**Kick-off: replaceable lamp module for the portable LCD projector**

Owners need to change a worn-out lamp at home. We need 30,000 modules a year, spares included, at no more than €6 each without the bulb.

**Bulb (bought complete):** 200 W, 80 V, 5 kV ignition, 85 g, 58 mm from the rim's front to the cap's end. The glass rim is 51 mm square and 5.5 mm thick, with a notch 17 mm off centre in its lower edge. Light converges 150 mm ahead of the rim. The rim may carry a steady 50 N in all.

**Projector (fixed).** The module enters upward. Positions run sideways and rearward from midway between two 3.6 mm locating holes at ±18.7 mm:
- pads with M3 threads at (±41, -5.6) and (28.5, 61.4);
- a socket for two 2.1 mm contact pins at (±5, 71.4), tips 30.8 mm above the pads;
- beam 31.2 mm above the pads; locating features end 68 mm above them;
- a 42 mm light inlet, 30 mm ahead of the holes.

**Targets**
- At most 120 mm long, 105 wide, 95 high, and 220 g.
- Light from the arc's centre leaves parallel within 1 degree; bulb within 1 mm of the inlet's axis.
- If the bulb bursts, no fragment over 2 mm gets out.
- Bare metal of the two poles at least 5 mm apart.
- The bulb keeps its place after 30 g shocks.
- The fan gives 5 litres a second at 35 °C. One hour after switch-off, no surface is above 55 °C.
- One screwdriver does the swap, and nothing loose can fall into the projector. The module stands a 50 N pull by hand.

**Maker:** a plastics moulder with a small press shop. Its moulds take side cores on three sides at most. Assembly is by hand, without adhesive, whose fumes would cloud the mirror.

The designer's answer:

Sizes are in mm. I count x from the beam, y back from the front face and z up from the grip's lower edge. The beam is at z 47.2 and the projector's pads are at z 16.

## What the lamp asks of its carrier

- **Heat.** About 175 W leave as heat. Five litres of air a second carry about 5.75 W/K, so the air warms by 30 K, from 35 to 65 °C. I estimate 130 °C on the housing.
- **Shock.** An 85 g bulb at 30 g pushes with 0.085 × 30 × 9.81 = 25 N. The rim allows a steady 50 N, so the holding force has to lie between the two.
- **Removal.** The hand may pull with 50 N, and all of it can reach the plug if the plug sticks.

## Decisions

**1. The bulb goes in from the top.** Loading from the rear would allow a moulded-on roof, but the room under it would then need a rear side core. The front aperture and the two side vents already use the three that the moulder has. With an open top, one core draws straight out of the room, seat and tray, and a cover closes the first two. The locating holes are above the module, so the cover carries the locating pins.

**2. One housing moulding does most of the work.** It holds the seat, the window's cradle, the ears, the grip, the lead tray and the plug's pedestal. This serves the €6 aim, as a separate tray would add a mould and more screws.

**3. PPS with 40% glass for housing, cover and plug.** Glass-filled PBT is cheaper but is good for only about 140 °C, which leaves almost nothing above the estimate. PPS bears about 200 °C for good. Die-cast aluminium would put metal beside the bulb's bare 5 kV terminals.

**4. Bowed springs hold the glass.** The rim's front face sits on four moulded pads. Behind it, a steel leaf 0.5 thick and 7 wide bears on stops at each side.
- Each arm is 9 long and preloaded by 9 × tan 5° = 0.79. The 22 mm back flexes too, so force = EI × 0.79 / (9² × (3 + 11)) = 9.5 N, with EI about 13,700 N mm². Four arms give 38 N.
- A leaf screwed down at its back would have only the arms to flex. That is 225 N/mm for four, so a rim 0.2 under size would lose the whole 38 N. The bowed leaf changes by about 10 N.
- The slot is 1.0 deep for a 0.5 leaf. After 0.5 of travel the leaf lies flat on the stops and catches the bulb.
- Without limits, a fit 0.2 tight and arms bent 1° too far would together press with 38 + 10 + 8 = 56 N. So the rim may measure 5.4 to 5.6 and the slot, from pads to stops, 6.45 to 6.55. That leaves the clip 0.85 to 1.15.
- Each clip must push with at most 25 N in a gauge 0.85 deep and at least 13 N in one 1.15 deep, so two give 26 to 50 N. With the drawn bend they give 38 - 0.15 × 50 = 30.5 to 38 + 0.15 × 50 = 45.5 N. The 4.5 N left at either end allows the bend 4.5 / 8, about half a degree.

**5. Perforated steel closes the vents.** A moulded grille of round holes at the 2 mm fragment limit, with 1 mm webs, would be 40% open. Its webs would stand in the arc's stray light. Steel 0.2 thick with 1.4 holes at 2.0 pitch is 1.54 / 3.46 = 44% open and shades the plastic. The same sheet has a tongue that wedges the window forward.

**6. The window straightens the beam.** The light converges, so a flat pane would miss the 1 degree target. A plano-concave lens of radius 62 brings the edge rays parallel. The beam there is 2 × 22.5 × 123 / 150 = 37 wide and passes the 40 aperture.

**7. The locating pins govern and the plug floats.** The contacts lie 71.4 from the locating pins. A rise of 100 K alone moves them by almost 0.2, before moulding error. A fixed plug would fight the locating pins, so it floats 0.5 each way on shoulder screws.

**8. The three screws stay in the module.** Each M3 x 10 screw has a 2.6 waist in a 3.4 hole and a 4.5 retaining washer in a 5.3 bore, so it floats 0.4 to any side. Tight, 10 - 7 = 3 mm of thread is in the projector. Loose, the screw drops 3.5 and its tip hides 0.5 inside its cup.

**9. The leads bend gently.** The silicone leads are 3.2 across and bend at 9.6, three diameters. A comb with 3.0 slots grips them in the tray.

## Making 30,000 a year

- **Housing:** injection moulded with three slides. Walls are near 2 mm and drafted, bosses are cored, and the faces that locate the rim have no draft. At every stop a 6.45 gauge must enter the slot and a 6.55 one must not.
- **Cover and plug shell:** two-plate moulds without slides, so every feature lies along the pull.
- **Vent screen:** progressive die. It is symmetric about the beam's height, so one die serves both sides.
- **Bulb clip:** pierced, parted and bowed from hard slit coil, then tumbled. One shape serves both sides. The bow is set anew for each coil, and every clip goes through both force gauges.
- **Bought:** bulb, window, screws, retaining washers, contact pins, push-on receptacles, sleeves and lead wire. Each bulb's rim is gauged on arrival, and one outside 5.4 to 5.6 is turned away.

## Order of assembly

1. Put the captive screws through the base and push on their washers.
2. Fit both screens, then drop in the window.
3. At the bench, crimp the leads, push the receptacles onto the bulb's tabs and click the contacts into the plug.
4. Lower the bulb into its seat, notch over the key, wearing gloves.
5. Push both clips down behind the rim.
6. Screw on the plug and press the leads into the comb.
7. Fit the cover with its two screws.
8. Test insulation, ignition and light, and try the module in a gauge.

## Check against the brief

| Target | Verdict |
|---|---|
| Projector's interfaces | Met as drawn: threads, contacts, beam and locating pins lie on the given positions, the pins are 3.4 in holes of 3.6 and end 68 above the pads, and the front stands 27.2 ahead of the locating holes, against 30 |
| 120 x 105 x 95 | Met: 107 x 94 x 84 |
| 220 g | Met: 185 g |
| Light from the arc's centre parallel within 1° | Met as drawn: about 0.3° at the worst ray, plus 0.2° if the bulb sits 0.4 off. Light from the arc's ends spreads more |
| Bulb within 1 mm of axis | Met as drawn: 0.4 sideways and 0.4 upward give 0.6. Moulding error to be measured |
| Rim at most 50 N | Met: 38 N at drawn sizes, and 2 × 25 = 50 N at most, as every clip is gauged at the tightest fit that the limits of rim and slot allow |
| Fragments at most 2 mm | To be tested: holes are 1.4, other gaps an estimated 1.2 |
| Poles 5 mm apart | Met: 10 - 3.8 = 6.2 between the crimps in the plug, and 5.7 if both lean inward in their tubes; 8.4 - 1.8 - 0.55 = 6.05 between the receptacles at the bulb |
| 30 g shock | To be tested: along the beam the rim lifts at 38 / (0.085 × 9.81) = 46 g, or at 26 / (0.085 × 9.81) = 31 g with the weakest clips in the loosest fit. A sideways shock can rock it sooner, and then the stops catch it. Heat relaxes the leaves, so age the clips hot before the test; if the bulb shifts, rim and slot need narrower limits |
| 55 °C after an hour | To be tested: estimate 45 °C |
| One screwdriver, nothing loose | Met: captive screws with a cross recess |
| 50 N pull | Met: 50 × 4.8 × 6 / (23.6 × 1.7²) = 21 MPa in the grip's lip; 50 / 2 × 7.3 / 6.3 = 29 MPa in the plug's flange; PPS with 40% glass breaks at about 150 |
| Three side cores, no adhesive | Met: one core at the front and one at each side; screws, springs, snaps, crimps and press fits join the parts |
| €6 | Not costed: it takes quotes for moulds, bought parts and labour. Served by the single housing, the slide-free cover and plug, and the shared screen and clip. A timed pilot run must show that hand assembly keeps up with 30,000 a year |

**Weak spots that stay open**
- Without the fan the housing would pass 200 °C, so the projector must interlock lamp and fan, which the buyer has yet to confirm. The burner's own temperature depends on the projector's duct, as the module has no vane. Measure it in that duct before release, and add a vane if it is outside the bulb maker's limits.
- The cups round the captive screws have 0.8 walls at their mouths and carry the clamp. Tightening torque needs a test. If the cups or the 10 mm² under each head give way, thicken the cups and widen the heads.
- The cover's screws need a set driver. About 420 N on the 29 mm² under each head gives 14 MPa, and an ordinary 700 N would give 24.
- The outer lead stands 3.7 beyond the base plate, inside the width of the ears. Check the bay for it.
- How many bulbs the rim's limits turn away isn't known until a first lot has been measured. If there are too many, the clip needs a softer leaf.
- The bulb needs mercury. The RoHS exemption for projectors of 2000 ANSI lumens or more is limited in time. Confirm, before any module is sold, that it still runs and that this projector reaches that output.

design.py (build123d, millimetres) builds the pieces and their assembly, and ends with product, the parts list, where each made piece names the folder of its shop programs. Its other words: bodies: what moves as one, the first standing still; joins: how the copies of a body hold; joints: a tree, each at 0 in the pose drawn; flexible: thin and springy; stops: copies that meet at the end of a range; cables: drawn only; order: each copy with the way it comes from, and how far; show: about six seconds of the product at work; stands: false if it is held, hung or bolted down; mounted: what a wall, door or bench holds; hosted: borne by the machine named in part_of; part_of: the larger machine; yearly: how many are made in a year; spec: the ratings, loads, sizes and flows of such a product. Part 1 of 2:

FILE: design.py
"""Projector lamp module, 200 W. The beam leaves toward -y; the module enters the projector along +z."""
from math import asin, atan2, cos, degrees, dist, hypot, radians, sin, sqrt, tan

from build123d import *

# Mouldings
WALL, RIB, INSIDE_R, PLAY, LEAD_IN = 2, 1.6, 0.5, 0.2, 0.6
DRAFT, RIB_DRAFT = 0.6, 1  # degrees
AXIS = 47.2  # height of the beam

# Housing: front box
BOX_X, BOX_LOW, BOX_TOP, BOX_R, APERTURE = 27.5, 19.7, 70.4, 1.2, 40
RAMP_Y, RAMP_END, RAMP_ANGLE = 10.5, 21.5, 10
BAND_X, BAND_PAD, BAND_TOP, BAND_T = (-24, 18.8), 2, 22, 0.3
ROOM_X, ROOM_Y = 25.2, 2.3
FLOOR_FALL, FLOOR_END = 1.5, 44  # the floor falls toward its step down to the tray
# Housing: side walls, vents and bosses
SIDE_X, SIDE_END, SIDE_TOP, SIDE_R, FOOT_R = 32.5, 53.5, 75.2, 14, 5
FLARE = [(BOX_X, 19), (28.7, 25.7), (SIDE_X, 32)]
VENT_Y, VENT_MID, VENT_H, VENT_R = 18, 30.6, 34.4, 5.5
RECESS_X, RECESS_Y, RECESS_H = 31.7, (30.8, 34.3), 40
RIDGE_Y, RIDGE_W, RIDGE_T, LEDGE_Y, LEDGE_T = 50.4, 1, 0.5, 17.5, 0.3
BOSS, BOSS_R, BOSS_BLEND, BOSS_LOW, BOSS_TOP = (31, 26), 4.1, 2.5, 65.5, 79
POST_X, POST_R, POST_TOP = 28.8, 3.5, 29
BOSS_PILOT, BOSS_DEEP, POST_CORE = 2.6, 11, 2.8
SPIGOT_D, SPIGOT_H, SPIGOT_FIT = 5, 1.4, 0.1  # under the cover's ears, in sockets of the bosses
# Housing: base, tray, ears and grip
BASE, PLATE_TOP, PLATE_X, RIM_TOP = 9, 11.2, 34, 14.7
TRAY_CORNER, TRAY_END, TRAY_ANGLE = 94.5, 106.5, 35
LEG_X, SHELF, APRON_Y, ARCH_R, GUSSET, GUSSET_Y = 30.5, 20, 29, 1.5, 4.6, 17.3
EAR_X, EAR_Y, EAR_TOP, EAR_R = 47, (16, 34), 12.5, 1.5
EAR_HOLE, EAR_HOLE_D = (42.5, 29.5), 3.5
MOUNTS = [(41, 21), (-41, 21), (28.5, 88)]  # on the M3 x 0.5 threads of the projector
CUP_D, CUP_TOP = 7.2, 16  # the rear cup is level with the others
CUP_BORE, CUP_FLOOR, CLEAR_HOLE = 5.3, PLATE_TOP, 3.4  # the retainer floats in the bore as far as the waist in the hole
GRIP_W, GRIP_Y, GRIP_R, GRIP_RIM, GRIP_DEEP, GRIP_EDGE = 27, 22.5, 2.7, 1.7, 4.8, 0.7
GRIP_BACK = [(APRON_Y - 0.3, -6), (APRON_Y, BASE - 1.5), (APRON_Y + 1.3, BASE)]
# Housing: plug pedestal
TOWER_X, TOWER_W, TOWER_Y, TOWER_TOP, BACK_TOP = 12.3, 7.6, (93, 106.2), 39.3, 37.3
TOWER_ROOF, TOWER_BOSS = 8, 6  # depth and length of the boss under the roof
PLUG_PILOT = 1.8
COMB, COMB_TOOTH, COMB_SLOT = (11, 63.5), (4, RIB, 6), 3  # grips the two leads
# Housing: seat of the bulb
SEAT_X, SEAT_Y, SEAT_TOP, SEAT_ROOT, PAD_T, LAND_L = 23, 33.5, 26.5, 31, 1.8, 1.2
STOP_W, STOP_T, STOP_GAP = 4, 2.6, 0.5  # the rim can leave its pads by STOP_GAP
KEY_X, KEY_H = 17, 1.5

# Cover
SEAM, COVER_T, RISER_Y, CHEEK_X, HOOD_Y = 0.6, 2.7, 29.5, 26, (32.2, 46.3)
SKIRT_LOW, SKIRT_R = 75.5, 0.8
COVER_LOW, COVER_TOP = BOX_TOP + SEAM, BOSS_TOP + WALL
GATE_STUB = (6, 0.3, 1.3)
DOWEL, DOWEL_D, DOWEL_TOP, DOWEL_TIP, DOWEL_CONE = (18.7, 26.6), 3.4, 84, 1.2, 35
LIP_W, LIP_LOW, KEEPER, KEEPER_L, KEEPER_LOW = 1.2, 69.3, (24.3, 19), 4, 63.5

# Window and its cradle
LENS_D, LENS_T, LENS_FACE, LENS_R = 43, 5, 38, 62
CRADLE_X, CRADLE_Y, REST_X = 14, 7.4, 12

# Vent screen: staggered round holes
SCREEN_T, SCREEN_H, SCREEN_R, MESH_D, MESH_PITCH = 0.2, 38.4, 0.8, 1.4, 2
FACETS = [(5, 8), (4, 29), (8, 0)]  # columns of holes, flare in degrees
CREASE = 1.2  # from a bend to the next column; the web there is wider than elsewhere
TAB_X, TAB_Y, TAB_H, TAB_R = 32.5, 49.7, 7, 1.2
TONGUE_ROOT, TONGUE_L, TONGUE_H, SLOT_END, RELIEF, RELIEF_L = 4.8, 5, 20.5, 15, 0.8, 0.6
TONGUE_FREE = 14  # degrees that the tongue is bent further than it sits; the screen's whole front yields
SCREEN_FRONT, SCREEN_REAR, SCREEN_CORNER = 2.6, 48.3, 1.5
NOTCH_R, NOTCH_WEB = 0.3, 0.3  # holes that would break into the notches for the seat are left out

RIM, RIM_R, RIM_T, PORT_R, PORT_DEEP, PORT_BLEND = 51, 3, 5.5, 15, 6.5, 4
BULB_L, CAP_D, CAP_L, CAP_R = 58, 36, 18.5, 3
# Its bowl is an ellipsoid: one focus is the arc, ARC_Y behind the rim's face, the other lies FAR before it
MOUTH_D, ARC_Y, FAR, GLASS_T = 45, 16, 150, 3
NECK_D, NECK_END, COLLAR_D, COLLAR_Y, ARM_D, CHAMBER_D = 20, 37, 26, 27, 6, 10
TIP_Y = -5  # the burner's tip stands before the rim
WIRE_D, WIRE_PATH = 0.8, [(TIP_Y + 2, 0), (TIP_Y - 1.5, 0), (TIP_Y - 1.5, -6), (15, -20), (36, -15), (47, -15)]
# Its two terminals are flat push-on tabs 4.8 x 0.5 to IEC 61210
BLADE_W, BLADE_T, BLADE_L, BLADE_STEM, BLADE_FALL = 4.8, 0.5, 6.2, 7, 16
BLADES = [(12, 80.6, 27.5), (-2, 89, 24.6)]
JACK_T, JACK_ROLL, JACK_L, LEAD_D, SLEEVE_D, SLEEVE_L = 0.3, 1.6, 15.5, 3.2, 4.2, 6

# Leads: silicone on fine strands, laid in bends of three diameters
LEAD_R, LEAD_LOW = 3 * LEAD_D, PLATE_TOP + LEAD_D / 2 + PLAY
LEAD_OVER = 17.2  # height at which the outer lead turns in over the tray's rim
LEAD_SWING = 4  # the inner lead swings so far past the middle on its way to the plug

# Bulb clip
CLIP_T, CLIP_R, CLIP_W, CLIP_BACK, CLIP_SPAN, CLIP_CORNER = 0.5, 2, 7, 22, 40, 1
NOSE_W, NOSE_L, NOSE_ANGLE, CLIP_EYE, CLIP_EYE_D = 3.5, 6.5, 30, 2, 1.5  # the eye is measured from the nose's tip
CLIP_FREE = 5  # degrees that each arm is bent further than it sits: 9.5 N an arm at 290 MPa, 480 MPa at the stop

# Plug
PLUG_Y, PLUG_W = 98, 9.4
FLOAT, LIFT = 0.5, 0.2  # its play on the shoulder screws, each way and under their heads
POLE_PITCH, SHROUD_D, SHROUD_BORE, SHROUD_H = 10, 7.8, 5, 7
TUBE_D, TUBE_BORE, TUBE_L, WEB_T, WEB_HOLE, LANCE_ROOM = 6.4, 4.1, 12.5, 1.5, 2.4, 3.8
PIN_D, PIN_TOP, PIN_CONE, LANCE_SPAN, LANCE_W = 2.1, 7.5, 0.7, 3.2, 1
PIN_TAIL = [(3.2, 0.8), (2.6, 4.5), (3.8, 2.5)]  # diameter and length of collar, conductor crimp and insulation crimp

# Screws
HEAD_D, HEAD_H, THREAD_D, THREAD_PITCH, WAIST_D, MOUNT_L = 5.6, 2, 3, 0.5, 2.6, 10
STROKE = 2.6
COVER_HEAD, PLUG_HEAD = (7, 1.9), (5, 1.6)
CROWN, HEAD_EDGE, POINT = 0.6, 0.3, 1 / 8  # crown radius per head height, radius under the head, chamfer per diameter
THREAD_L, COVER_SCREW_L, PLUG_SCREW_D, PLUG_SCREW_L, SHOULDER_D = 4, 10, 2.2, 8, 3
CROSS_D, CROSS_W, CROSS_ANGLE, WASHER_D, WASHER_T = 3, 0.6, 26.5, 4.5, 0.3  # cross recess H1 to ISO 4757


def step(point, length, angle):
    """The point a length further on in plan, at an angle from +y toward +x."""
    return point[0] + length * sin(radians(angle)), point[1] + length * cos(radians(angle))


def slope(run, angle=DRAFT):
    return run * tan(radians(angle))


# The screen's facets, which the side wall follows
COLUMN = MESH_PITCH * sin(radians(60))
KNEES = [(ROOM_X, VENT_Y - 1)]
for columns, flare in FACETS[:2]:
    KNEES.append(step(KNEES[-1], 2 * CREASE + (columns - 1) * COLUMN, flare))
INNER_X = KNEES[2][0]
LENS_Y = ROOM_Y - slope(AXIS - PLATE_TOP)

# Places that follow from the bought parts
RIM_BACK = SEAT_Y + RIM_T
STOP_Y = RIM_BACK + CLIP_T + STOP_GAP
WASHER_Z = BASE - STROKE + MOUNT_L - THREAD_L - WASHER_T
PIN_END = -WEB_T - PLAY - sum(length for _, length in PIN_TAIL)

# Middle lines of the two sheet pieces
FRONT, ROOT = ((ROOM_X - slope(KNEES[0][1] - y, FACETS[0][1]), y) for y in (SCREEN_FRONT, TONGUE_ROOT))
SCREEN_LINE, SCREEN_RADII = [FRONT, *KNEES[1:], (INNER_X, TAB_Y), (TAB_X, TAB_Y)], [SCREEN_R, SCREEN_R, TAB_R]
LENS_EDGE = (LENS_D / 2, LENS_Y + LENS_T)
TONGUE_ANGLE = degrees(atan2(LENS_EDGE[0] - ROOT[0], LENS_EDGE[1] - ROOT[1]) + asin(SCREEN_T / 2 / dist(ROOT, LENS_EDGE)))
TONGUE_LINE = [FRONT, ROOT, step(ROOT, TONGUE_L, TONGUE_ANGLE)]
ARM_ANGLE = degrees(atan2(STOP_GAP, (CLIP_SPAN - CLIP_BACK) / 2))
HEEL = step((CLIP_SPAN / 2, STOP_GAP), slope(CLIP_R + CLIP_T / 2, (ARM_ANGLE + NOSE_ANGLE) / 2), 90 - ARM_ANGLE)  # the nose's bend begins where the arm ends
NOSE_TIP = step(HEEL, NOSE_L, 90 + NOSE_ANGLE)
CLIP_LINE = [(-NOSE_TIP[0], NOSE_TIP[1]), (-HEEL[0], HEEL[1]), (-CLIP_BACK / 2, 0), (CLIP_BACK / 2, 0), HEEL, NOSE_TIP]
RIGHT, ABOVE = (Align.MIN, Align.CENTER), (Align.CENTER, Align.CENTER, Align.MIN)


def both_sides(points):
    return [*points, *((-x, y) for x, y in reversed(points))]


def pair(part):
    return [part, part.mirror(Plane.YZ)]


def across(y, z=AXIS):
    """The plane that faces the rear at y, with its origin on the beam."""
    return Plane((0, y, z), x_dir=(1, 0, 0), z_dir=(0, 1, 0))


def floor_low(y):
    return BOX_LOW - slope(y, FLOOR_FALL)


def ramp(y):
    return slope(y - RAMP_Y, RAMP_ANGLE)


def tray_outline(x, inset=0):
    corner = TRAY_CORNER - inset / cos(radians(TRAY_ANGLE))
    return [(x, corner + slope(SIDE_X - x, TRAY_ANGLE)), (SIDE_X - (TRAY_END - inset - corner) / tan(radians(TRAY_ANGLE)), TRAY_END - inset)]


def make_room():
    """The inside of the housing, from the window to the end of the tray."""
    with BuildPart() as room:
        with BuildSketch(Plane.XY.offset(PLATE_TOP)):
            rear = tray_outline(INNER_X + slope(TRAY_CORNER - KNEES[2][1]), WALL)
            Polygon(*both_sides([(ROOM_X, ROOM_Y), *KNEES, *rear]), align=None)
        extrude(amount=COVER_TOP - PLATE_TOP, taper=-DRAFT)
        with BuildSketch(Plane.YZ):
            Polygon((0, 0), (FLOOR_END + slope(floor_low(FLOOR_END) + WALL), 0), (FLOOR_END, floor_low(FLOOR_END) + WALL), (0, BOX_LOW + WALL), align=None)
        extrude(amount=EAR_X, both=True, mode=Mode.SUBTRACT)
    return room.part


def make_boss(x, radius, low, high, blend=0):
    """A round-nosed boss that grows out of the right wall."""
    y, lean = BOSS[1], slope(2 * radius, RIB_DRAFT)
    with BuildPart() as boss:
        with BuildSketch(Plane.XY.offset(low)) as plan:
            root = [(ROOM_X, VENT_Y), (BOX_X, VENT_Y), (BOX_X, y - radius - lean)] if blend else [(ROOM_X, y - radius - lean)]
            Polygon(*root, (x + radius, y - radius), (x + radius, y + radius), (ROOM_X, y + radius + lean), align=None)
            fillet(plan.vertices().group_by(Axis.X)[-1], radius - 0.1)
            if blend:
                fillet(plan.vertices().sort_by_distance((*root[-1], 0))[0], blend)
        extrude(amount=high - low)
        with BuildSketch(Plane.YZ.offset(ROOM_X)), Locations((y, AXIS)):
            Rectangle(VENT_H, 2 * (BOSS_LOW - AXIS))
        extrude(amount=3 * radius, taper=-RIB_DRAFT, mode=Mode.SUBTRACT)
    return boss.part


def make_cradle(root, reach, front, play):
    """A lip behind the window and two rests at its edge; root and reach are measured from the beam."""
    with BuildPart() as cradle:
        with BuildSketch(Plane.XY.offset(AXIS + root)):
            with Locations((0, CRADLE_Y + WALL / 2)):
                Rectangle(2 * CRADLE_X, WALL)
            with Locations(*both_sides([(REST_X, front)])):
                Rectangle(RIB, CRADLE_Y + RIB - front, align=(Align.CENTER, Align.MIN))
        extrude(amount=reach - root, taper=RIB_DRAFT)
        for y, depth, d in ((0, CRADLE_Y, LENS_D + play), (CRADLE_Y, 2 * WALL, APERTURE)):
            with BuildSketch(across(y)):
                Circle(d / 2)
            extrude(amount=depth, mode=Mode.SUBTRACT)
    return cradle.part


def make_wing():
    """Ear, bosses, ridge and ledge on the outside of the right wall."""
    with BuildPart() as wing:
        with BuildSketch(Plane.YZ.offset(LEG_X + 1)):
            Polygon((EAR_Y[0], BASE), (EAR_Y[1], BASE), (EAR_Y[1], EAR_TOP), (EAR_Y[0], EAR_TOP - slope(EAR_Y[1] - EAR_Y[0])), align=None)
        extrude(amount=EAR_X - LEG_X - 1)
        fillet(wing.edges().filter_by(Axis.Z).sort_by_distance((EAR_X, EAR_Y[0], BASE))[0], EAR_R)
        add(make_boss(BOSS[0], BOSS_R, AXIS, BOSS_TOP))
        add(make_boss(BOSS[0], BOSS_R, AXIS, BOX_TOP + ramp(RAMP_END), BOSS_BLEND))
        add(make_boss(POST_X, POST_R, BOX_LOW, AXIS))
        with Locations((SIDE_X, RIDGE_Y, BASE)):
            Box(2 * RIDGE_T, RIDGE_W, AXIS - TAB_H / 2 - PLAY - BASE, align=ABOVE)
        with Locations((BOX_X, LEDGE_Y, AXIS)):
            Box(2 * LEDGE_T, BOSS[1] - BOSS_R - LEDGE_Y, RECESS_H, align=(Align.CENTER, Align.MIN, Align.CENTER))
    return wing.part


def make_grip():
    """A rimmed tab for finger and thumb."""
    with BuildPart() as grip:
        with BuildSketch(Plane.XZ.offset(-GRIP_BACK[-1][0])) as outline:
            Rectangle(GRIP_W, SHELF, align=(Align.CENTER, Align.MIN))
            fillet(outline.vertices().group_by(Axis.Y)[0], GRIP_R)
        extrude(amount=GRIP_BACK[-1][0] - GRIP_Y, taper=RIB_DRAFT)
        fillet(grip.edges().group_by(Axis.Y)[0].sort_by(Axis.Z)[:-1], GRIP_EDGE)
        with BuildSketch(Plane.YZ):
            Polygon(*GRIP_BACK, (FLOOR_END, BASE), align=None)
        extrude(amount=GRIP_W, both=True, mode=Mode.SUBTRACT)
        with BuildSketch(across(GRIP_Y, (GRIP_RIM + floor_low(APRON_Y)) / 2)):
            RectangleRounded(GRIP_W - 2 * GRIP_RIM, floor_low(APRON_Y) - GRIP_RIM, GRIP_R - GRIP_RIM)
        extrude(amount=GRIP_DEEP, taper=RIB_DRAFT, mode=Mode.SUBTRACT)
    return grip.part


def make_seat():
    """Two uprights on the right wall, of which the vent leaves the ends: in front the pads and the lands that centre the rim, behind it the stops"""
    with BuildPart() as seat:
        with BuildSketch(Plane.XY.offset(AXIS + SEAT_TOP)):
            with Locations((SEAT_X, SEAT_Y - PAD_T)):
                Rectangle(SEAT_ROOT - SEAT_X, PAD_T + LAND_L, align=Align.MIN)
            with Locations((SEAT_X, STOP_Y + STOP_T)):
                Rectangle(SEAT_ROOT - SEAT_X, PAD_T, align=(Align.MIN, Align.MAX))
                Rectangle(STOP_W, STOP_T, align=(Align.MIN, Align.MAX))
        extrude(amount=BOX_LOW - AXIS - SEAT_TOP, taper=-DRAFT)
        # The faces that locate have no draft, and a lead-in
        with BuildSketch(Plane.XY.offset(AXIS + SEAT_TOP)) as slot:
            for x, y in ((RIM / 2 + PLAY, SEAT_Y), (SIDE_END, RIM_BACK)):
                with Locations((0, y)):
                    Rectangle(x, STOP_Y - y, align=Align.MIN)
        extrude(amount=-BOSS_TOP, mode=Mode.SUBTRACT)
        extrude(offset(slot.sketch, LEAD_IN, kind=Kind.INTERSECTION, mode=Mode.PRIVATE), -WALL, taper=20, mode=Mode.SUBTRACT)
    return seat.part


def make_fittings():
    """What stands inside the right half of the housing."""
    with BuildPart() as inner:
        # Seat, and the rest under the rim
        add(make_seat())
        with Locations((REST_X, SEAT_Y + RIM_T / 2, BOX_LOW)):
            Box(RIB, RIM_T + WALL, AXIS - RIM / 2 - BOX_LOW, align=ABOVE)
        # Tower of the plug, stepped down at the rear
        with BuildSketch(Plane.XY.offset(PLATE_TOP)), Locations((TOWER_X, sum(TOWER_Y) / 2)):
            RectangleRounded(TOWER_W, TOWER_Y[1] - TOWER_Y[0], WALL / 2)
        extrude(amount=TOWER_TOP - PLATE_TOP, taper=DRAFT)
        with Locations((0, PLUG_Y + PLUG_W / 2, BACK_TOP)):
            Box(SIDE_X, PLUG_W, PLUG_W, align=Align.MIN, mode=Mode.SUBTRACT)
        # Gusset between leg and floor
        for z, reach, thick in ((BOX_LOW, GUSSET, RIB + 2 * slope(BOX_LOW - BASE)), (BASE + 1, 0, RIB)):
            with BuildSketch(Plane.XY.offset(z)), Locations((LEG_X - reach, GUSSET_Y)):
                Rectangle(reach + 1, thick, align=RIGHT)
        loft()
    return inner.part


def make_openings():
    """What is taken out of the right half of the housing."""
    with BuildPart() as holes:
        # Vent, the notch for the screen's tab, the recess behind the bosses and the ear's hole
        with BuildSketch(Plane.YZ.offset(SEAT_X - 1)):
            with BuildLine():
                low, high = AXIS - VENT_H / 2, AXIS + VENT_H / 2
                FilletPolyline((VENT_MID, high), (VENT_Y, high), (VENT_Y, low), (VENT_MID, low), radius=VENT_R)
                CenterArc((VENT_MID, AXIS), VENT_H / 2, -90, 180)
            make_face()
        extrude(amount=SIDE_X - SEAT_X + WALL, dir=(1, 0, 0))
        with Locations((INNER_X, VENT_MID, AXIS)):
            Box(2 * WALL, TAB_Y + SCREEN_T / 2 - VENT_MID, TAB_H + 2 * PLAY, align=(Align.MIN, Align.MIN, Align.CENTER))
        with Locations((RECESS_X, sum(RECESS_Y) / 2, AXIS)):
            Box(WALL, RECESS_Y[1] - RECESS_Y[0], RECESS_H, align=(*RIGHT, Align.CENTER))
        with Locations((*EAR_HOLE, BASE)):
            Cylinder(EAR_HOLE_D / 2, EAR_TOP - BASE, align=ABOVE)
        # Pilot holes of the thread-forming screws
        for at, top, d, depth in ((BOSS, BOSS_TOP, BOSS_PILOT, BOSS_DEEP), ((TOWER_X, PLUG_Y), TOWER_TOP, PLUG_PILOT, TOWER_ROOF)):
            with BuildSketch(Plane.XY.offset(top)), Locations(at):
                Circle(d / 2)
            extrude(amount=-depth, taper=DRAFT)
        # Post and tower are cored from below
        with BuildSketch(Plane.XY.offset(BASE)), Locations((POST_X, BOSS[1])):
            Circle(POST_CORE / 2)
        extrude(amount=POST_TOP - WALL - BASE, taper=RIB_DRAFT)
        with BuildSketch(Plane.XY.offset(BASE)), Locations((TOWER_X, sum(TOWER_Y) / 2)):
            Rectangle(TOWER_W - 2 * RIB, TOWER_Y[1] - TOWER_Y[0] - 2 * WALL)
        extrude(amount=TOWER_TOP - TOWER_ROOF - BASE, taper=DRAFT)
        with BuildSketch(Plane.XY.offset(TOWER_TOP - TOWER_ROOF)), Locations((TOWER_X, PLUG_Y + TOWER_BOSS / 2)):
            Rectangle(TOWER_BOSS / 2, TOWER_Y[1] - WALL - PLUG_Y - TOWER_BOSS / 2 - 2 * PLAY, align=(Align.CENTER, Align.MIN))
        extrude(amount=BACK_TOP - WALL - TOWER_TOP + TOWER_ROOF, taper=DRAFT)
    return holes.part

def make_housing():
    room = make_room()
    corners = room.edges().group_by(Axis.Z)[0] + room.edges().filter_by(lambda e: e.length > BOX_TOP - BOX_LOW and e.center().Y < ROOM_Y and abs(e.center().X) > 1)
    with BuildPart() as housing:
        # Shell: the plan, cut to the side view
        with BuildSketch(Plane.XY.offset(BASE)) as plan:
            Polygon(*both_sides([(BOX_X, 0), *FLARE, *tray_outline(SIDE_X)]), align=None)
            fillet(plan.vertices().group_by(Axis.Y)[0], BOX_R)
        extrude(amount=BOSS_TOP - BASE)
        with BuildSketch(Plane.YZ) as side:
            Polygon((0, BOX_LOW), (APRON_Y + WALL, floor_low(APRON_Y + WALL)), (APRON_Y + WALL, BASE), (TRAY_END, BASE), (TRAY_END, PLATE_TOP),
                    (TRAY_END - slope(RIM_TOP - PLATE_TOP, RIB_DRAFT), RIM_TOP), (SIDE_END, RIM_TOP), (SIDE_END, SIDE_TOP),
                    (HOOD_Y[0] - SEAM, SIDE_TOP), (HOOD_Y[0] - SEAM, BOSS_TOP - SEAM), (BOSS[1], BOSS_TOP - SEAM),
                    (BOSS[1], BOX_TOP + ramp(BOSS[1])), (RAMP_Y, BOX_TOP), (0, BOX_TOP), align=None)
            fillet(side.vertices().sort_by_distance((SIDE_END, SIDE_TOP, 0))[0], SIDE_R)
            fillet(side.vertices().sort_by_distance((SIDE_END, RIM_TOP, 0))[0], FOOT_R)
        extrude(amount=EAR_X, both=True, mode=Mode.INTERSECT)
        # Plinth and base plate
        with BuildPart() as plinth:
            with BuildSketch(Plane.XZ.offset(-FLARE[-1][1])) as section:
                Polygon(*both_sides([(SIDE_X, BASE), (SIDE_X, SHELF), (ROOM_X, BOX_LOW + WALL / 2)]), align=None)
            extrude(amount=FLARE[-1][1] - EAR_Y[0], dir=(0, -1, 0))
            draft(plinth.faces().filter_by(Axis.X), section.workplanes[0], DRAFT)
        with BuildSketch(Plane.XY.offset(BASE)):
            Polygon(*both_sides([(PLATE_X, APRON_Y), *tray_outline(PLATE_X)]), align=None)
        extrude(amount=PLATE_TOP - BASE)
        add(pair(make_wing()))
        add(room.fillet(INSIDE_R, corners), mode=Mode.SUBTRACT)
        # An arch before the apron; behind it a hollow
        with BuildPart(mode=Mode.SUBTRACT):
            with BuildSketch(Plane.XY.offset(BASE)):
                for front, rear in ((0, APRON_Y), (APRON_Y + WALL, FLOOR_END - WALL)):
                    with Locations((0, (front + rear) / 2)):
                        RectangleRounded(2 * LEG_X, rear - front, ARCH_R)
            extrude(amount=BOX_LOW - BASE, taper=DRAFT)
            split(bisect_by=Plane((0, 0, BOX_LOW), z_dir=(0, slope(1, FLOOR_FALL), 1)), keep=Keep.BOTTOM)
        add(make_grip())
        # Front: band with its pad, the window's cradle and the aperture
        with Locations((BAND_X[0], 0, BOX_LOW)):
            Box(BAND_X[1] - BAND_X[0], 2 * BAND_T, BAND_TOP - BOX_LOW, align=(*RIGHT, Align.MIN))
        with Locations((BAND_X[1], 0, BOX_LOW)):
            Box(BAND_PAD, 4 * BAND_T, BAND_TOP - BOX_LOW, align=(*RIGHT, Align.MIN))
        add(make_cradle(BOX_LOW + WALL / 2 - AXIS, -CRADLE_X, WALL / 2, PLAY / 2))
        with BuildSketch(across(0)):
            Circle(APERTURE / 2)
        extrude(amount=ROOM_Y, mode=Mode.SUBTRACT)
        add(pair(make_fittings()))
        # The key that lets the bulb in one way round only, and the comb for the leads
        with Locations((KEY_X, SEAT_Y + RIM_T / 2, BOX_LOW)):
            Box(RIB, RIM_T, AXIS - RIM / 2 + KEY_H - 2 * PLAY - BOX_LOW, align=ABOVE)
        with BuildSketch(Plane.XY.offset(PLATE_TOP)), Locations(COMB), GridLocations(0, COMB_SLOT + RIB, 1, 3):
            RectangleRounded(*COMB_TOOTH[:2], INSIDE_R)
        extrude(amount=COMB_TOOTH[2], taper=DRAFT)
        # Back wall between the towers
        with BuildSketch(Plane.XY.offset(PLATE_TOP)), Locations((0, TOWER_Y[1] - WALL / 2)):
            Rectangle(2 * TOWER_X, WALL)
        extrude(amount=BACK_TOP - PLATE_TOP, taper=DRAFT)
        add(pair(make_openings()), mode=Mode.SUBTRACT)
        # A round socket and a slot for the cover's spigots
        with BuildSketch(Plane.XY.offset(BOSS_TOP)):
            with Locations(BOSS):
                Circle((SPIGOT_D + SPIGOT_FIT) / 2)
            with Locations((-BOSS[0], BOSS[1])):
                SlotCenterToCenter(2 * PLAY, SPIGOT_D + SPIGOT_FIT)
        extrude(amount=-SPIGOT_H - PLAY, mode=Mode.SUBTRACT)
        # Cups that take the threads of the captive screws when they are loose
        with Locations(*[(x, y, PLATE_TOP) for x, y in MOUNTS]):
            Cone(CUP_D / 2, CUP_D / 2 - slope(CUP_TOP - PLATE_TOP, RIB_DRAFT), CUP_TOP - PLATE_TOP, align=ABOVE)
        for d, end in ((CUP_BORE, CUP_TOP), (CLEAR_HOLE, BASE)):
            with BuildSketch(Plane.XY.offset(CUP_FLOOR)), Locations(*MOUNTS):
                Circle(d / 2)
            extrude(amount=end - CUP_FLOOR, taper=-DRAFT, mode=Mode.SUBTRACT)
    return housing.part


def make_cover():
    def deck(y, lift=0):
        return y, COVER_LOW + ramp(y) + lift

    with BuildPart() as cover:
        # Low deck over the front box, with the stub of its gate
        with BuildSketch(Plane.YZ):
            Polygon((0, COVER_LOW), deck(RAMP_Y), deck(RAMP_END), deck(RAMP_END, COVER_T), deck(RAMP_Y, COVER_T), (0, COVER_LOW + COVER_T), align=None)
        extrude(amount=BOX_X, both=True)
        fillet(cover.edges().filter_by(Axis.Z).group_by(Axis.Y)[0], BOX_R)
        with Locations((0, 0, COVER_LOW + COVER_T)):
            Box(*GATE_STUB, align=(Align.CENTER, Align.MAX, Align.MAX))
        # Cheeks and riser
        with BuildPart() as saddle:
            with BuildSketch(Plane.YZ):
                rear = RISER_Y + WALL
                Polygon(deck(RAMP_END), deck(rear), (rear + PLAY, COVER_TOP), (BOSS[1] - BOSS_R, COVER_TOP), deck(RAMP_END, COVER_T), align=None)
            extrude(amount=CHEEK_X, both=True)
            draft(saddle.faces().filter_by(Axis.X), Plane.XY.offset(BOSS_TOP), -RIB_DRAFT)
        # Roof with its two ears, and the skirts beside the reflector's rim
        with BuildSketch(Plane.XY.offset(BOSS_TOP)):
            with Locations((0, BOSS[1])):
                SlotCenterToCenter(2 * BOSS[0], 2 * BOSS_R)
            with Locations((0, (BOSS[1] + HOOD_Y[1]) / 2)):
                Rectangle(2 * SIDE_X, HOOD_Y[1] - BOSS[1])
        extrude(amount=WALL)
        # Spigots round the screw holes set the cover, and so the locating pins, to the seat
        with Locations(*[(x, y, BOSS_TOP - SPIGOT_H) for x, y in both_sides([BOSS])]):
            Cylinder(SPIGOT_D / 2, SPIGOT_H, align=ABOVE)
            chamfer(cover.edges(Select.LAST).group_by(Axis.Z)[0], LEAD_IN / 2)
            Hole(CLEAR_HOLE / 2)
        with BuildSketch(Plane.XY.offset(BOSS_TOP)), Locations(*both_sides([(SIDE_X - WALL / 2, sum(HOOD_Y) / 2)])):
            Rectangle(WALL, HOOD_Y[1] - HOOD_Y[0])
        extrude(amount=SKIRT_LOW - BOSS_TOP, taper=RIB_DRAFT)
        fillet(cover.edges().filter_by(Axis.X).filter_by_position(Axis.Z, SKIRT_LOW - PLAY, SKIRT_LOW + PLAY).group_by(Axis.Y)[-1], SKIRT_R)
        # The well, and the two locating pins in it
        with BuildPart(mode=Mode.SUBTRACT) as well:
            with BuildSketch(Plane.YZ):
                Polygon(deck(RAMP_Y, COVER_T), deck(RISER_Y, COVER_T), (RISER_Y + PLAY, DOWEL_TOP), (RAMP_Y, DOWEL_TOP), align=None)
            extrude(amount=CHEEK_X - WALL, both=True)
            draft(well.faces().filter_by(Axis.X), Plane.XY.offset(BOSS_TOP), -RIB_DRAFT)
        with BuildPart() as pins:
            with BuildSketch(Plane.XY.offset(SIDE_TOP)), Locations(*both_sides([DOWEL])):
                Circle(DOWEL_D / 2 + slope(DOWEL_TOP - SIDE_TOP) / 2)
            extrude(amount=DOWEL_TOP - DOWEL_TIP - SIDE_TOP, taper=DRAFT)
            extrude(pins.faces().group_by(Axis.Z)[-1], DOWEL_TIP, taper=DOWEL_CONE)
        fillet(cover.edges().filter_by(GeomType.ELLIPSE).filter_by(lambda e: abs(e.arc_center.Y - DOWEL[1]) < 1), INSIDE_R)
        # Underneath: a lip that shuts the seam, screen keepers, and a baffle over the rim with ribs that trap the clips
        root = COVER_LOW + COVER_T - PLAY
        with BuildSketch(Plane.XY.offset(root)), Locations((0, RAMP_END - PLAY)):
            half, depth = ROOM_X + slope(root - PLATE_TOP) - PLAY, RAMP_END - ROOM_Y + slope(root - PLATE_TOP) - 2 * PLAY
            Rectangle(2 * half, depth, align=(Align.CENTER, Align.MAX))
            Rectangle(2 * (half - LIP_W), depth - LIP_W, align=(Align.CENTER, Align.MAX), mode=Mode.SUBTRACT)
        extrude(amount=LIP_LOW - root, taper=DRAFT)
        with BuildSketch(Plane.XY.offset(root)), Locations(*both_sides([KEEPER])):
            Rectangle(RIB, KEEPER_L)
        extrude(amount=KEEPER_LOW - root, taper=RIB_DRAFT)
        chamfer(cover.edges().group_by(Axis.Z)[0].filter_by(Axis.Y).filter_by(lambda e: abs(e.center().X) > KEEPER[0]), LEAD_IN)
        with BuildSketch(Plane.XY.offset(BOSS_TOP)):
            with Locations((0, STOP_Y - RIB / 2)):  # its ends step back to the stops, and shut the slots above the clips' arms
                Rectangle(2 * (SIDE_X - WALL + PLAY), RIB)
                Rectangle(2 * (SEAT_X - RIB), RIB, mode=Mode.SUBTRACT)
            with Locations((0, RIM_BACK - PLAY)):
                Rectangle(2 * SEAT_X, RIB, align=(Align.CENTER, Align.MAX))
        extrude(amount=AXIS + RIM / 2 + 2 * PLAY - BOSS_TOP, taper=RIB_DRAFT)
        with BuildSketch(Plane.XY.offset(BOSS_TOP)), Locations(*both_sides([(SEAT_X + CLIP_W - NOSE_W / 2, RIM_BACK - WALL)])):
            Rectangle(RIB, 2 * WALL)
        extrude(amount=AXIS + SEAT_TOP + 2 * PLAY - BOSS_TOP, taper=RIB_DRAFT)
        add(make_cradle(root - AXIS, CRADLE_X, ROOM_Y, 3 * PLAY))
    return cover.part


def make_strip(line, thickness, radii, height):
    """Sheet bent along its middle line in plan."""
    with BuildPart() as strip:
        with BuildSketch():
            with BuildLine():
                FilletPolyline(*line, radius=[r + thickness / 2 for r in radii])
            trace(line_width=thickness)
        extrude(amount=height / 2, both=True)
    return strip.part


def notches():
    """The floors of the two notches in which the screen sits on the seat's uprights, each by its ends (y, height)."""
    lean = slope(AXIS + SEAT_TOP - BOX_LOW) + PLAY
    return [[(y, sqrt(VENT_H ** 2 / 4 - (y - VENT_MID) ** 2) - PLAY) for y in ends]
            for ends in ((SEAT_Y - PAD_T - lean, SEAT_Y + LAND_L + lean), (STOP_Y - PLAY, STOP_Y + STOP_T + lean))]


def mesh():
    """The screen's holes as (facet, distance from the facet's start, height): those that the vent uncovers."""
    holes, column, floors = [], 0, [Edge.make_line(a, b) for a, b in notches()]
    floors += [Edge.make_line(end, (end[0], SCREEN_H)) for floor in notches() for end in floor]
    for facet, (start, (count, flare)) in enumerate(zip(KNEES, FACETS)):
        for along in (CREASE + k * COLUMN for k in range(count)):
            y, rows = step(start, along, flare)[1], int(VENT_H / MESH_PITCH)
            for z in (k * MESH_PITCH / 2 for k in range(-rows, rows + 1) if (k + column) % 2):
                corner = hypot(max(VENT_Y + VENT_R - y, 0), max(abs(z) - VENT_H / 2 + VENT_R, 0))
                uncovered = corner < VENT_R + MESH_D / 2 and hypot(max(y - VENT_MID, 0), z) < (VENT_H + MESH_D) / 2
                if uncovered and all(edge.distance_to((y, abs(z))) > MESH_D / 2 + NOTCH_WEB for edge in floors):
                    holes.append((facet, along, z))
            column += 1
    return holes


def make_screen():
    """A perforated guard and light shield. Its flared middle facet faces the burner's chamber, and the projector's duct blows that way through the port.
    Its tongue bears on the window's rear edge, centres it and wedges it forward; its tab takes the thrust."""
    with BuildPart() as screen:
        add(make_strip(SCREEN_LINE, SCREEN_T, SCREEN_RADII, SCREEN_H))
        with BuildSketch(Plane.YZ):
            with Locations((SCREEN_FRONT - 0.05, 0)):
                RectangleRounded(SCREEN_REAR - SCREEN_FRONT + 0.05, SCREEN_H, SCREEN_CORNER, align=RIGHT)
            with Locations((VENT_Y, 0)):
                Rectangle(SIDE_END - VENT_Y, TAB_H, align=RIGHT)
            with Locations((TONGUE_ROOT - RELIEF_L, 0)):
                RectangleRounded(SLOT_END - TONGUE_ROOT + RELIEF_L, TONGUE_H + 2 * RELIEF, RELIEF / 2, align=RIGHT, mode=Mode.SUBTRACT)
            with BuildSketch(mode=Mode.SUBTRACT) as cuts:
                for front, rear in notches():
                    Polygon(front, rear, (rear[0], SCREEN_H), (front[0], SCREEN_H), align=None)
                fillet(cuts.vertices(), NOTCH_R)
                mirror(about=Plane.XZ)
        extrude(amount=EAR_X, mode=Mode.INTERSECT)
        add(make_strip(TONGUE_LINE, SCREEN_T, [TAB_R], TONGUE_H))
        for facet, (start, (_, flare)) in enumerate(zip(KNEES, FACETS)):
            plane = Plane((*start, 0), x_dir=(*step((0, 0), 1, flare), 0), z_dir=(*step((0, 0), 1, flare + 90), 0))
            with BuildSketch(plane), Locations(*[(along, z) for f, along, z in mesh() if f == facet]):
                Circle(MESH_D / 2)
            extrude(amount=SCREEN_T, both=True, mode=Mode.SUBTRACT)
    return screen.part


def make_clip():
    """A bowed leaf between rim and stops. Its back presses the rim on the pads, and shuts the slot between bowl and screen; laid flat, it is a solid stop.
    At each end a nose is turned forward beside the rim: the leading one rides over the lower stop's corner and lays the arm on that stop"""
    with BuildPart() as clip:
        add(make_strip(CLIP_LINE, CLIP_T, [CLIP_R] * 4, CLIP_W))
        with BuildSketch(Plane.XZ) as outline:
            RectangleRounded(CLIP_SPAN, CLIP_W, CLIP_CORNER)
            with Locations((0, (CLIP_W - NOSE_W) / 2)):
                Rectangle(2 * SEAT_TOP, NOSE_W)
            fillet(outline.vertices().group_by(Axis.Y)[-2].sort_by(Axis.X)[1:3], CLIP_T)
        extrude(amount=NOSE_L, both=True, mode=Mode.INTERSECT)
        fillet(clip.edges().filter_by(lambda e: abs(e.center().X) > NOSE_TIP[0] - PLAY and e.length < 2 * CLIP_T), CLIP_CORNER)
        x, y = step(HEEL, NOSE_L - CLIP_EYE, 90 + NOSE_ANGLE)
        with Locations(*[Location((side * x, y, (CLIP_W - NOSE_W) / 2), (90, -side * NOSE_ANGLE, 0)) for side in (1, -1)]):
            Hole(CLIP_EYE_D / 2, WALL)  # eyes to draw it out by
    return clip.part


def make_plug():
    """It floats on two shoulder screws. Each contact is crimped first, and clicks into its tube from below."""
    with BuildPart() as plug:
        with BuildSketch():
            RectangleRounded(2 * TOWER_X + TOWER_W - 2 * slope(TOWER_TOP - PLATE_TOP), PLUG_W, 0.7)
        extrude(amount=WALL)
        # Shrouds over the pins and tubes over the crimps
        for z, d, height, taper, mode in (
                (WALL, SHROUD_D, SHROUD_H, DRAFT, Mode.ADD), (WALL, SHROUD_BORE, SHROUD_H, -DRAFT, Mode.SUBTRACT),
                (WALL + SHROUD_H, SHROUD_BORE + 2 * LEAD_IN, -2 * LEAD_IN, 30, Mode.SUBTRACT), (0, LANCE_ROOM, WALL, -DRAFT, Mode.SUBTRACT),
                (0, TUBE_D, -TUBE_L, DRAFT, Mode.ADD), (-WEB_T, TUBE_BORE, WEB_T - TUBE_L, -DRAFT, Mode.SUBTRACT), (0, WEB_HOLE, -WEB_T, -DRAFT, Mode.SUBTRACT)):
            with BuildSketch(Plane.XY.offset(z)), GridLocations(POLE_PITCH, 0, 2, 1):
                Circle(d / 2)
            extrude(amount=height, taper=taper, mode=mode)
        fillet([e for e in plug.edges().filter_by(GeomType.CIRCLE) if e.radius > SHROUD_D / 2 - 0.01 and e.center().Z < WALL + 0.1], INSIDE_R)
        with GridLocations(2 * TOWER_X, 0, 2, 1):
            Hole(SHOULDER_D / 2 + FLOAT)
    return plug.part


def make_pin():
    """Two lances spring out above the plug's web, and the collar stops under it."""
    with BuildPart() as pin:
        with BuildSketch(Plane.XY.offset(-WEB_T - PLAY)):
            Circle(PIN_D / 2)
        extrude(amount=PIN_TOP + WEB_T + PLAY)
        chamfer(pin.edges().sort_by(Axis.Z)[-1], PIN_CONE)
        with BuildSketch(Plane.XZ):
            Polygon(*both_sides([(LANCE_SPAN / 2, 0), (PIN_D / 2 - PLAY, WALL + 1)]), align=None)
        extrude(amount=LANCE_W / 2, both=True)
        for d, length in PIN_TAIL:
            with BuildSketch(Plane.XY.offset(pin.part.bounding_box().min.Z)):
                Circle(d / 2)
            extrude(amount=-length)
    return pin.part


def make_screw(head, d, length, neck=None, edge=HEAD_EDGE):
    """A pan-head screw with a cross recess, its shank toward -z; neck: diameter and length of a plain waist or shoulder."""
    (head_d, head_h), tip = head, POINT * d
    plain = [(d / 2, -neck[1]), (neck[0] / 2, -neck[1]), (neck[0] / 2, 0)] if neck else [(d / 2, 0)]
    with BuildPart() as screw:
        with BuildSketch(Plane.XZ) as section:
            Polygon((0, -length), (d / 2 - tip, -length), (d / 2, tip - length), *plain, (head_d / 2, 0), (head_d / 2, head_h), (0, head_h), align=None)
            fillet(section.vertices().group_by(Axis.X)[-1].sort_by(Axis.Y)[-1], CROWN * head_h)
            if edge:
                fillet(section.vertices().group_by(Axis.X)[-1].sort_by(Axis.Y)[0], edge)
        revolve(axis=Axis.Z)
        with BuildPart(mode=Mode.SUBTRACT):
            reach, depth = CROSS_D * head_d / HEAD_D / 2, head_h - 2 * PLAY
            with BuildSketch(Plane.XY.offset(head_h)):
                RegularPolygon(2 * CROSS_W, 4)
                with PolarLocations(0, 2, angular_range=180):
                    Rectangle(head_d, CROSS_W)
            extrude(amount=-depth)
            with Locations((0, 0, head_h - depth)):
                Cone(reach - slope(depth, CROSS_ANGLE), reach, depth, align=ABOVE, mode=Mode.INTERSECT)
    return screw.part


def make_washer():
    with BuildPart() as washer:
        Cylinder(WASHER_D / 2, WASHER_T, align=ABOVE)
        Hole(WAIST_D / 2)
    return washer.part


def make_window():
    """Plano-concave borosilicate. Its focus lies at the bowl's far one, so the beam leaves 37 mm wide and parallel within 0.3 degrees."""
    sag = LENS_R - sqrt(LENS_R ** 2 - LENS_FACE ** 2 / 4)
    with BuildPart() as lens:
        with BuildSketch():
            with BuildLine():
                Polyline((0, LENS_T - sag), (0, 0), (LENS_D / 2, 0), (LENS_D / 2, LENS_T), (LENS_FACE / 2, LENS_T))
                TangentArc((0, LENS_T - sag), (LENS_FACE / 2, LENS_T), tangent=(1, 0))
            make_face()
        revolve(axis=Axis.Y)
    return lens.part

def make_reflector():
    major = (hypot(MOUTH_D / 2, ARC_Y) + hypot(MOUTH_D / 2, FAR)) / 2
    minor = sqrt(major ** 2 - (FAR + ARC_Y) ** 2 / 4)
    with BuildPart() as reflector:
        with BuildSketch(across(0, 0)):
            RectangleRounded(RIM, RIM, RIM_R)
            with Locations((KEY_X, RIM / 2)):  # notch for the key
                Rectangle(RIB + 4 * PLAY, 2 * KEY_H, mode=Mode.SUBTRACT)
        extrude(amount=RIM_T)
        # Bowl and neck: their outside, then the mirror and the burner's bore
        for wall, start, neck, mode in ((GLASS_T, RIM_T, NECK_D, Mode.ADD), (0, -1, ARM_D, Mode.SUBTRACT)):
            with BuildSketch():
                with Locations((0, (ARC_Y - FAR) / 2)):
                    Ellipse(minor + wall, major + wall)
                Rectangle(neck, 2 * NECK_END)
                with Locations((0, start)):
                    Rectangle(RIM, BULB_L, align=Align.MIN, mode=Mode.INTERSECT)
            revolve(axis=Axis.Y, mode=mode)
        with BuildSketch(Plane.YZ) as port:  # air ports
            Rectangle(2 * PORT_R, 2 * RIM, align=(Align.MAX, Align.CENTER))
            with Locations((PORT_DEEP - PORT_R, 0)):
                Circle(PORT_R)
            fillet(port.vertices().sort_by_distance((0, 0, 0))[:2], PORT_BLEND)
        extrude(amount=RIM, both=True, mode=Mode.SUBTRACT)
        add(make_return_wire(), mode=Mode.SUBTRACT)
    return reflector.part


def make_burner():
    with BuildPart() as burner:
        with BuildSketch(across(TIP_Y, 0)):
            Circle(ARM_D / 2)
        extrude(amount=NECK_END - TIP_Y)
        with Locations((0, ARC_Y, 0)):
            Sphere(CHAMBER_D / 2, rotation=(90, 0, 0))
        add(make_return_wire(), mode=Mode.SUBTRACT)
    return burner.part


def make_return_wire():
    """From the burner's tip through the bowl to the cap"""
    with BuildPart() as wire:
        with BuildLine(Plane.YZ) as path:
            FilletPolyline(*WIRE_PATH, radius=1)
        with BuildSketch(across(*WIRE_PATH[0])):
            Circle(WIRE_D / 2)
        sweep(path=path.wire())
    return wire.part


def make_blade():
    with BuildPart() as blade:
        with BuildSketch(Plane.XZ):
            h = BLADE_W / 2
            Polygon((BLADE_L, 0.6 - h), (BLADE_L, h - 0.6), (BLADE_L - 1, h), (-1, h), (-BLADE_STEM, h + BLADE_STEM), (-BLADE_STEM - 3, BLADE_STEM), (-2, -h), (BLADE_L - 1, -h), align=None)
        extrude(amount=BLADE_T / 2, both=True)
    return blade.part


def make_cap():
    with BuildPart() as cap:
        with BuildSketch(across(BULB_L - CAP_L, 0)):
            Circle(CAP_D / 2)
        extrude(amount=CAP_L)
        fillet(cap.edges().sort_by(Axis.Y)[-1], CAP_R)
        with BuildSketch(across(COLLAR_Y, 0)):  # cemented on the neck
            Circle(COLLAR_D / 2)
        extrude(amount=BULB_L - CAP_L - COLLAR_Y)
        with BuildSketch(across(0, 0)):
            Circle(NECK_D / 2)
        extrude(amount=NECK_END, mode=Mode.SUBTRACT)
        add([make_return_wire(), *(Location((x, y - SEAT_Y, z - AXIS), (0, BLADE_FALL, 0)) * make_blade() for x, y, z in BLADES)], mode=Mode.SUBTRACT)
    return cap.part


def make_receptacle():
    """A push-on receptacle along x: two rolled springs on the tab, then the crimp."""
    with BuildPart() as jack:
        with BuildSketch(Plane.YZ):
            back = BLADE_T / 2 + JACK_T
            with Locations((back, 0)):
                Rectangle(JACK_T + BLADE_T, BLADE_W + 2 * JACK_T, align=(Align.MAX, Align.CENTER))
            with Locations((-JACK_ROLL / 2, 0)), GridLocations(0, BLADE_W / 2 + JACK_T + 0.2, 1, 2):
                RectangleRounded(JACK_ROLL, BLADE_W / 2 + 0.1, 2 * JACK_T)
                RectangleRounded(JACK_ROLL - 3 * JACK_T, BLADE_W / 2 + 0.1 - 2 * JACK_T, JACK_T, mode=Mode.SUBTRACT)
            Rectangle(BLADE_T, BLADE_W, mode=Mode.SUBTRACT)
        extrude(amount=BLADE_L + PLAY)
        with Locations((BLADE_L, BLADE_T / 2, 0)):
            Box(2, JACK_T, LEAD_D - 1, align=(Align.MIN, Align.MIN, Align.CENTER))
        with BuildSketch(Plane.YZ.offset(BLADE_L + 1.5)):
            Circle(LEAD_D / 2 + PLAY)
        extrude(amount=JACK_L - BLADE_L - 1.5)
    return jack.part


def make_sleeve():
    with BuildPart() as sleeve:
        with BuildSketch(Plane.YZ.offset(JACK_L - SLEEVE_L + 1)):
            Circle(SLEEVE_D / 2)
            Circle(LEAD_D / 2 + PLAY, mode=Mode.SUBTRACT)
        extrude(amount=SLEEVE_L)
    return sleeve.part


MOUNT_PLACES = [Location((x, y, BASE - STROKE), (180, 0, 0)) for x, y in MOUNTS]
BLADE_PLACES = [Location(at, (0, BLADE_FALL, 0)) for at in BLADES]
SIDES = [Location((0, 0, AXIS), (0, turn, 0)) for turn in (0, 180)]
BULB = Location((0, SEAT_Y, AXIS))
POLES = [(side * POLE_PITCH / 2, PLUG_Y, TOWER_TOP) for side in (1, -1)]

if __name__ == "__main__":
    screen, clip, pin, washer = make_screen(), make_clip(), make_pin(), make_washer()
    blade, receptacle, sleeve = make_blade(), make_receptacle(), make_sleeve()
    cover_screw = make_screw(COVER_HEAD, THREAD_D, COVER_SCREW_L, edge=0)  # its truss head bears out to the rim: 14 MPa at 0.25 N m over the forming torque
    captive = make_screw((HEAD_D, HEAD_H), THREAD_D, MOUNT_L, (WAIST_D, MOUNT_L - THREAD_L))
    plug_screw = make_screw(PLUG_HEAD, PLUG_SCREW_D, PLUG_SCREW_L, (SHOULDER_D, WALL + LIFT))
    assembly = Compound(children=[
        Location() * make_housing(),  # Housing-1
        Location() * make_cover(),  # Cover-1
        *[Location((x, y, COVER_TOP)) * cover_screw for x, y in both_sides([BOSS])],  # Cover screw
        *[place * captive for place in MOUNT_PLACES],  # Captive screw
        *[Location((x, y, WASHER_Z)) * washer for x, y in MOUNTS],  # Retaining washer
        Location((0, LENS_Y, AXIS), (DRAFT, 0, 0)) * make_window(),  # Window-1
        *[place * screen for place in SIDES],  # Vent screen
        BULB * make_reflector(),  # Reflector-1
        BULB * make_burner(),  # Burner-1
        BULB * make_return_wire(),  # Return wire-1
        BULB * make_cap(),  # Bulb cap-1
        *[place * blade for place in BLADE_PLACES],  # Bulb terminal
        *[place * Location((SEAT_X + CLIP_W / 2, RIM_BACK + CLIP_T / 2, 0), (0, 90, 0)) * clip for place in SIDES],  # Bulb clip
        Location((0, PLUG_Y, TOWER_TOP)) * make_plug(),  # Plug shell-1
        *[Location(at) * pin for at in POLES],  # Contact pin
        *[Location((x, y, TOWER_TOP + WALL + LIFT)) * plug_screw for x, y in both_sides([(TOWER_X, PLUG_Y)])],  # Plug screw
        *[place * receptacle for place in BLADE_PLACES],  # Receptacle
        *[place * sleeve for place in BLADE_PLACES],  # Sleeve
    ])


def copies(name, count):
    return [f"{name}-{k + 1}" for k in range(count)]


def lead(blade, pole, slot_y, height, back_x):
    """A high-voltage lead. It loops forward from its receptacle, runs through the comb, back along the tray and up into a contact pin."""
    way = Vector(cos(radians(BLADE_FALL)), 0, -sin(radians(BLADE_FALL)))
    start, knee = (Vector(blade) + way * reach for reach in (JACK_L, JACK_L + LEAD_R))
    path = FilletPolyline(start, knee, (knee.X, slot_y, height), (back_x, slot_y, LEAD_LOW), (*pole[:2], LEAD_LOW), Vector(pole) + (0, 0, PIN_END), radius=LEAD_R)
    stations = [(start, way), *((edge @ 1, edge % 1) for edge in path.wire().order_edges() if edge.length > WALL)]
    return {"d": LEAD_D, "finish": "#3a3f45 rubber", "through": [["frame", list(at), list(heading)] for at, heading in stations]}


PPS = {"material": "PPS-GF40", "finish": "#26272b plastic"}
# The arc needs its mercury, which is sealed in the burner alone; RoHS Annex III 4(f)-II allows it in projectors of 2000 ANSI lumens or more
LAMP = "short-arc mercury reflector lamp bulb 200 W 80 V"
# Screw angles: loose, the retainer lies on the cup's floor and the tip 0.5 mm down in the cup; tight, 3 mm are in the projector
LOOSE, TIGHT = (round(360 * travel / THREAD_PITCH) for travel in (CUP_FLOOR - WASHER_Z, STROKE))
SLOTS = [COMB[1] + side * (COMB_SLOT + RIB) / 2 for side in (-1, 1)]
product = {
    "name": "Projector lamp module",
    "yearly": 30000,
    "part_of": "LCD projector",
    "stands": False,
    "mounted": ["Housing-1"],
    "pieces": {
        "Housing": {"folder": "housing", **PPS},
        "Cover": {"folder": "cover", **PPS},
        "Plug shell": {"folder": "plug_shell", **PPS},
        "Vent screen": {"folder": "vent_screen", "material": "stainless spring steel 301", "finish": "stainless steel", "flexible": True},
        "Bulb clip": {"folder": "bulb_clip", "material": "stainless spring steel 301", "finish": "stainless steel", "flexible": True},
        "Captive screw": {"bought": "captive pan-head screw M3 x 10, 4 of thread, cross recess H1, class 8.8", "material": "steel", "finish": "nickel",
                          "threads": [{"male": True, "d": THREAD_D, "pitch": THREAD_PITCH, "from": [0, 0, THREAD_L - MOUNT_L], "to": [0, 0, -MOUNT_L]}]},
        "Contact pin": {"bought": "crimp pin terminal 2.1 mm with spring lances and insulation grip, 0.75 mm2", "material": "phosphor bronze", "finish": "nickel"},
        "Cover screw": {"bought": "thread-forming screw for plastics 3 x 10, truss head 7", "material": "steel", "finish": "nickel",
                        "threads": [{"male": True, "d": THREAD_D, "pitch": -1.1, "from": [0, 0, 0], "to": [0, 0, -COVER_SCREW_L]}]},
        "Plug screw": {"bought": "thread-forming shoulder screw for plastics 2.2 x 8, shoulder 3 x 2.2", "material": "steel", "finish": "nickel",
                       "threads": [{"male": True, "d": PLUG_SCREW_D, "pitch": -1, "from": [0, 0, -WALL - LIFT], "to": [0, 0, -PLUG_SCREW_L]}]},
        "Retaining washer": {"bought": "push-on retaining washer for M3 captive screws, toothed spring clip 2.6 x 4.5 x 0.3", "material": "stainless spring steel 301",
                             "finish": "stainless steel", "flexible": True},
        "Window": {"bought": "plano-concave borosilicate lens 43 x 5, R 62, UV and IR coated", "material": "glass", "finish": "clear"},
        "Reflector": {"bought": LAMP, "material": "glass", "finish": "#8fb4d4 paint", "inside": "#4cc0ac paint"},
        "Burner": {"bought": LAMP, "material": "glass", "finish": "clear"},
        "Return wire": {"bought": LAMP, "material": "nickel", "finish": "nickel"},
        "Bulb cap": {"bought": LAMP, "material": "ceramic", "finish": "white ceramic", "grams": 30},
        "Bulb terminal": {"bought": LAMP, "material": "nickel", "finish": "nickel"},
        "Receptacle": {"bought": "push-on crimp receptacle terminal 4.8 x 0.5, nickel-plated spring clip", "material": "steel", "finish": "nickel"},
        "Sleeve": {"bought": "silicone insulating sleeve 4.2 x 6", "material": "silicone", "finish": "#c4ccc8 rubber"},
    },
    "bodies": {"frame": ["Housing-1"], **{f"screw {k}": [f"Captive screw-{k}", f"Retaining washer-{k}"] for k in (1, 2, 3)}},
    "joins": [*(["Plug shell-1", pin, "snap"] for pin in copies("Contact pin", 2)),
              *([f"Retaining washer-{k}", f"Captive screw-{k}", "clamp"] for k in (1, 2, 3)),  # its teeth grip the waist, behind the thread
              *([f"Receptacle-{k}", f"Bulb terminal-{k}", "clamp"] for k in (1, 2)),
              *([f"Sleeve-{k}", f"Receptacle-{k}", "press"] for k in (1, 2))],
    "joints": [{"name": f"fasten {k + 1}", "type": "screw", "on": "frame", "moves": f"screw {k + 1}", "at": [x, y, BASE], "axis": [0, 0, 1],
                "pitch": THREAD_PITCH, "range": [LOOSE, TIGHT], "hosted": True} for k, (x, y) in enumerate(MOUNTS)],
    "stops": [{"joint": f"fasten {k}", "at": at, "between": [f"{name}-{k}", "Housing-1"]} for k in (1, 2, 3) for at, name in ((LOOSE, "Retaining washer"), (TIGHT, "Captive screw"))],
    "cables": [lead(BLADES[0], POLES[1], SLOTS[0], LEAD_OVER, POLES[1][0]), lead(BLADES[1], POLES[0], SLOTS[1], LEAD_LOW, -LEAD_SWING)],
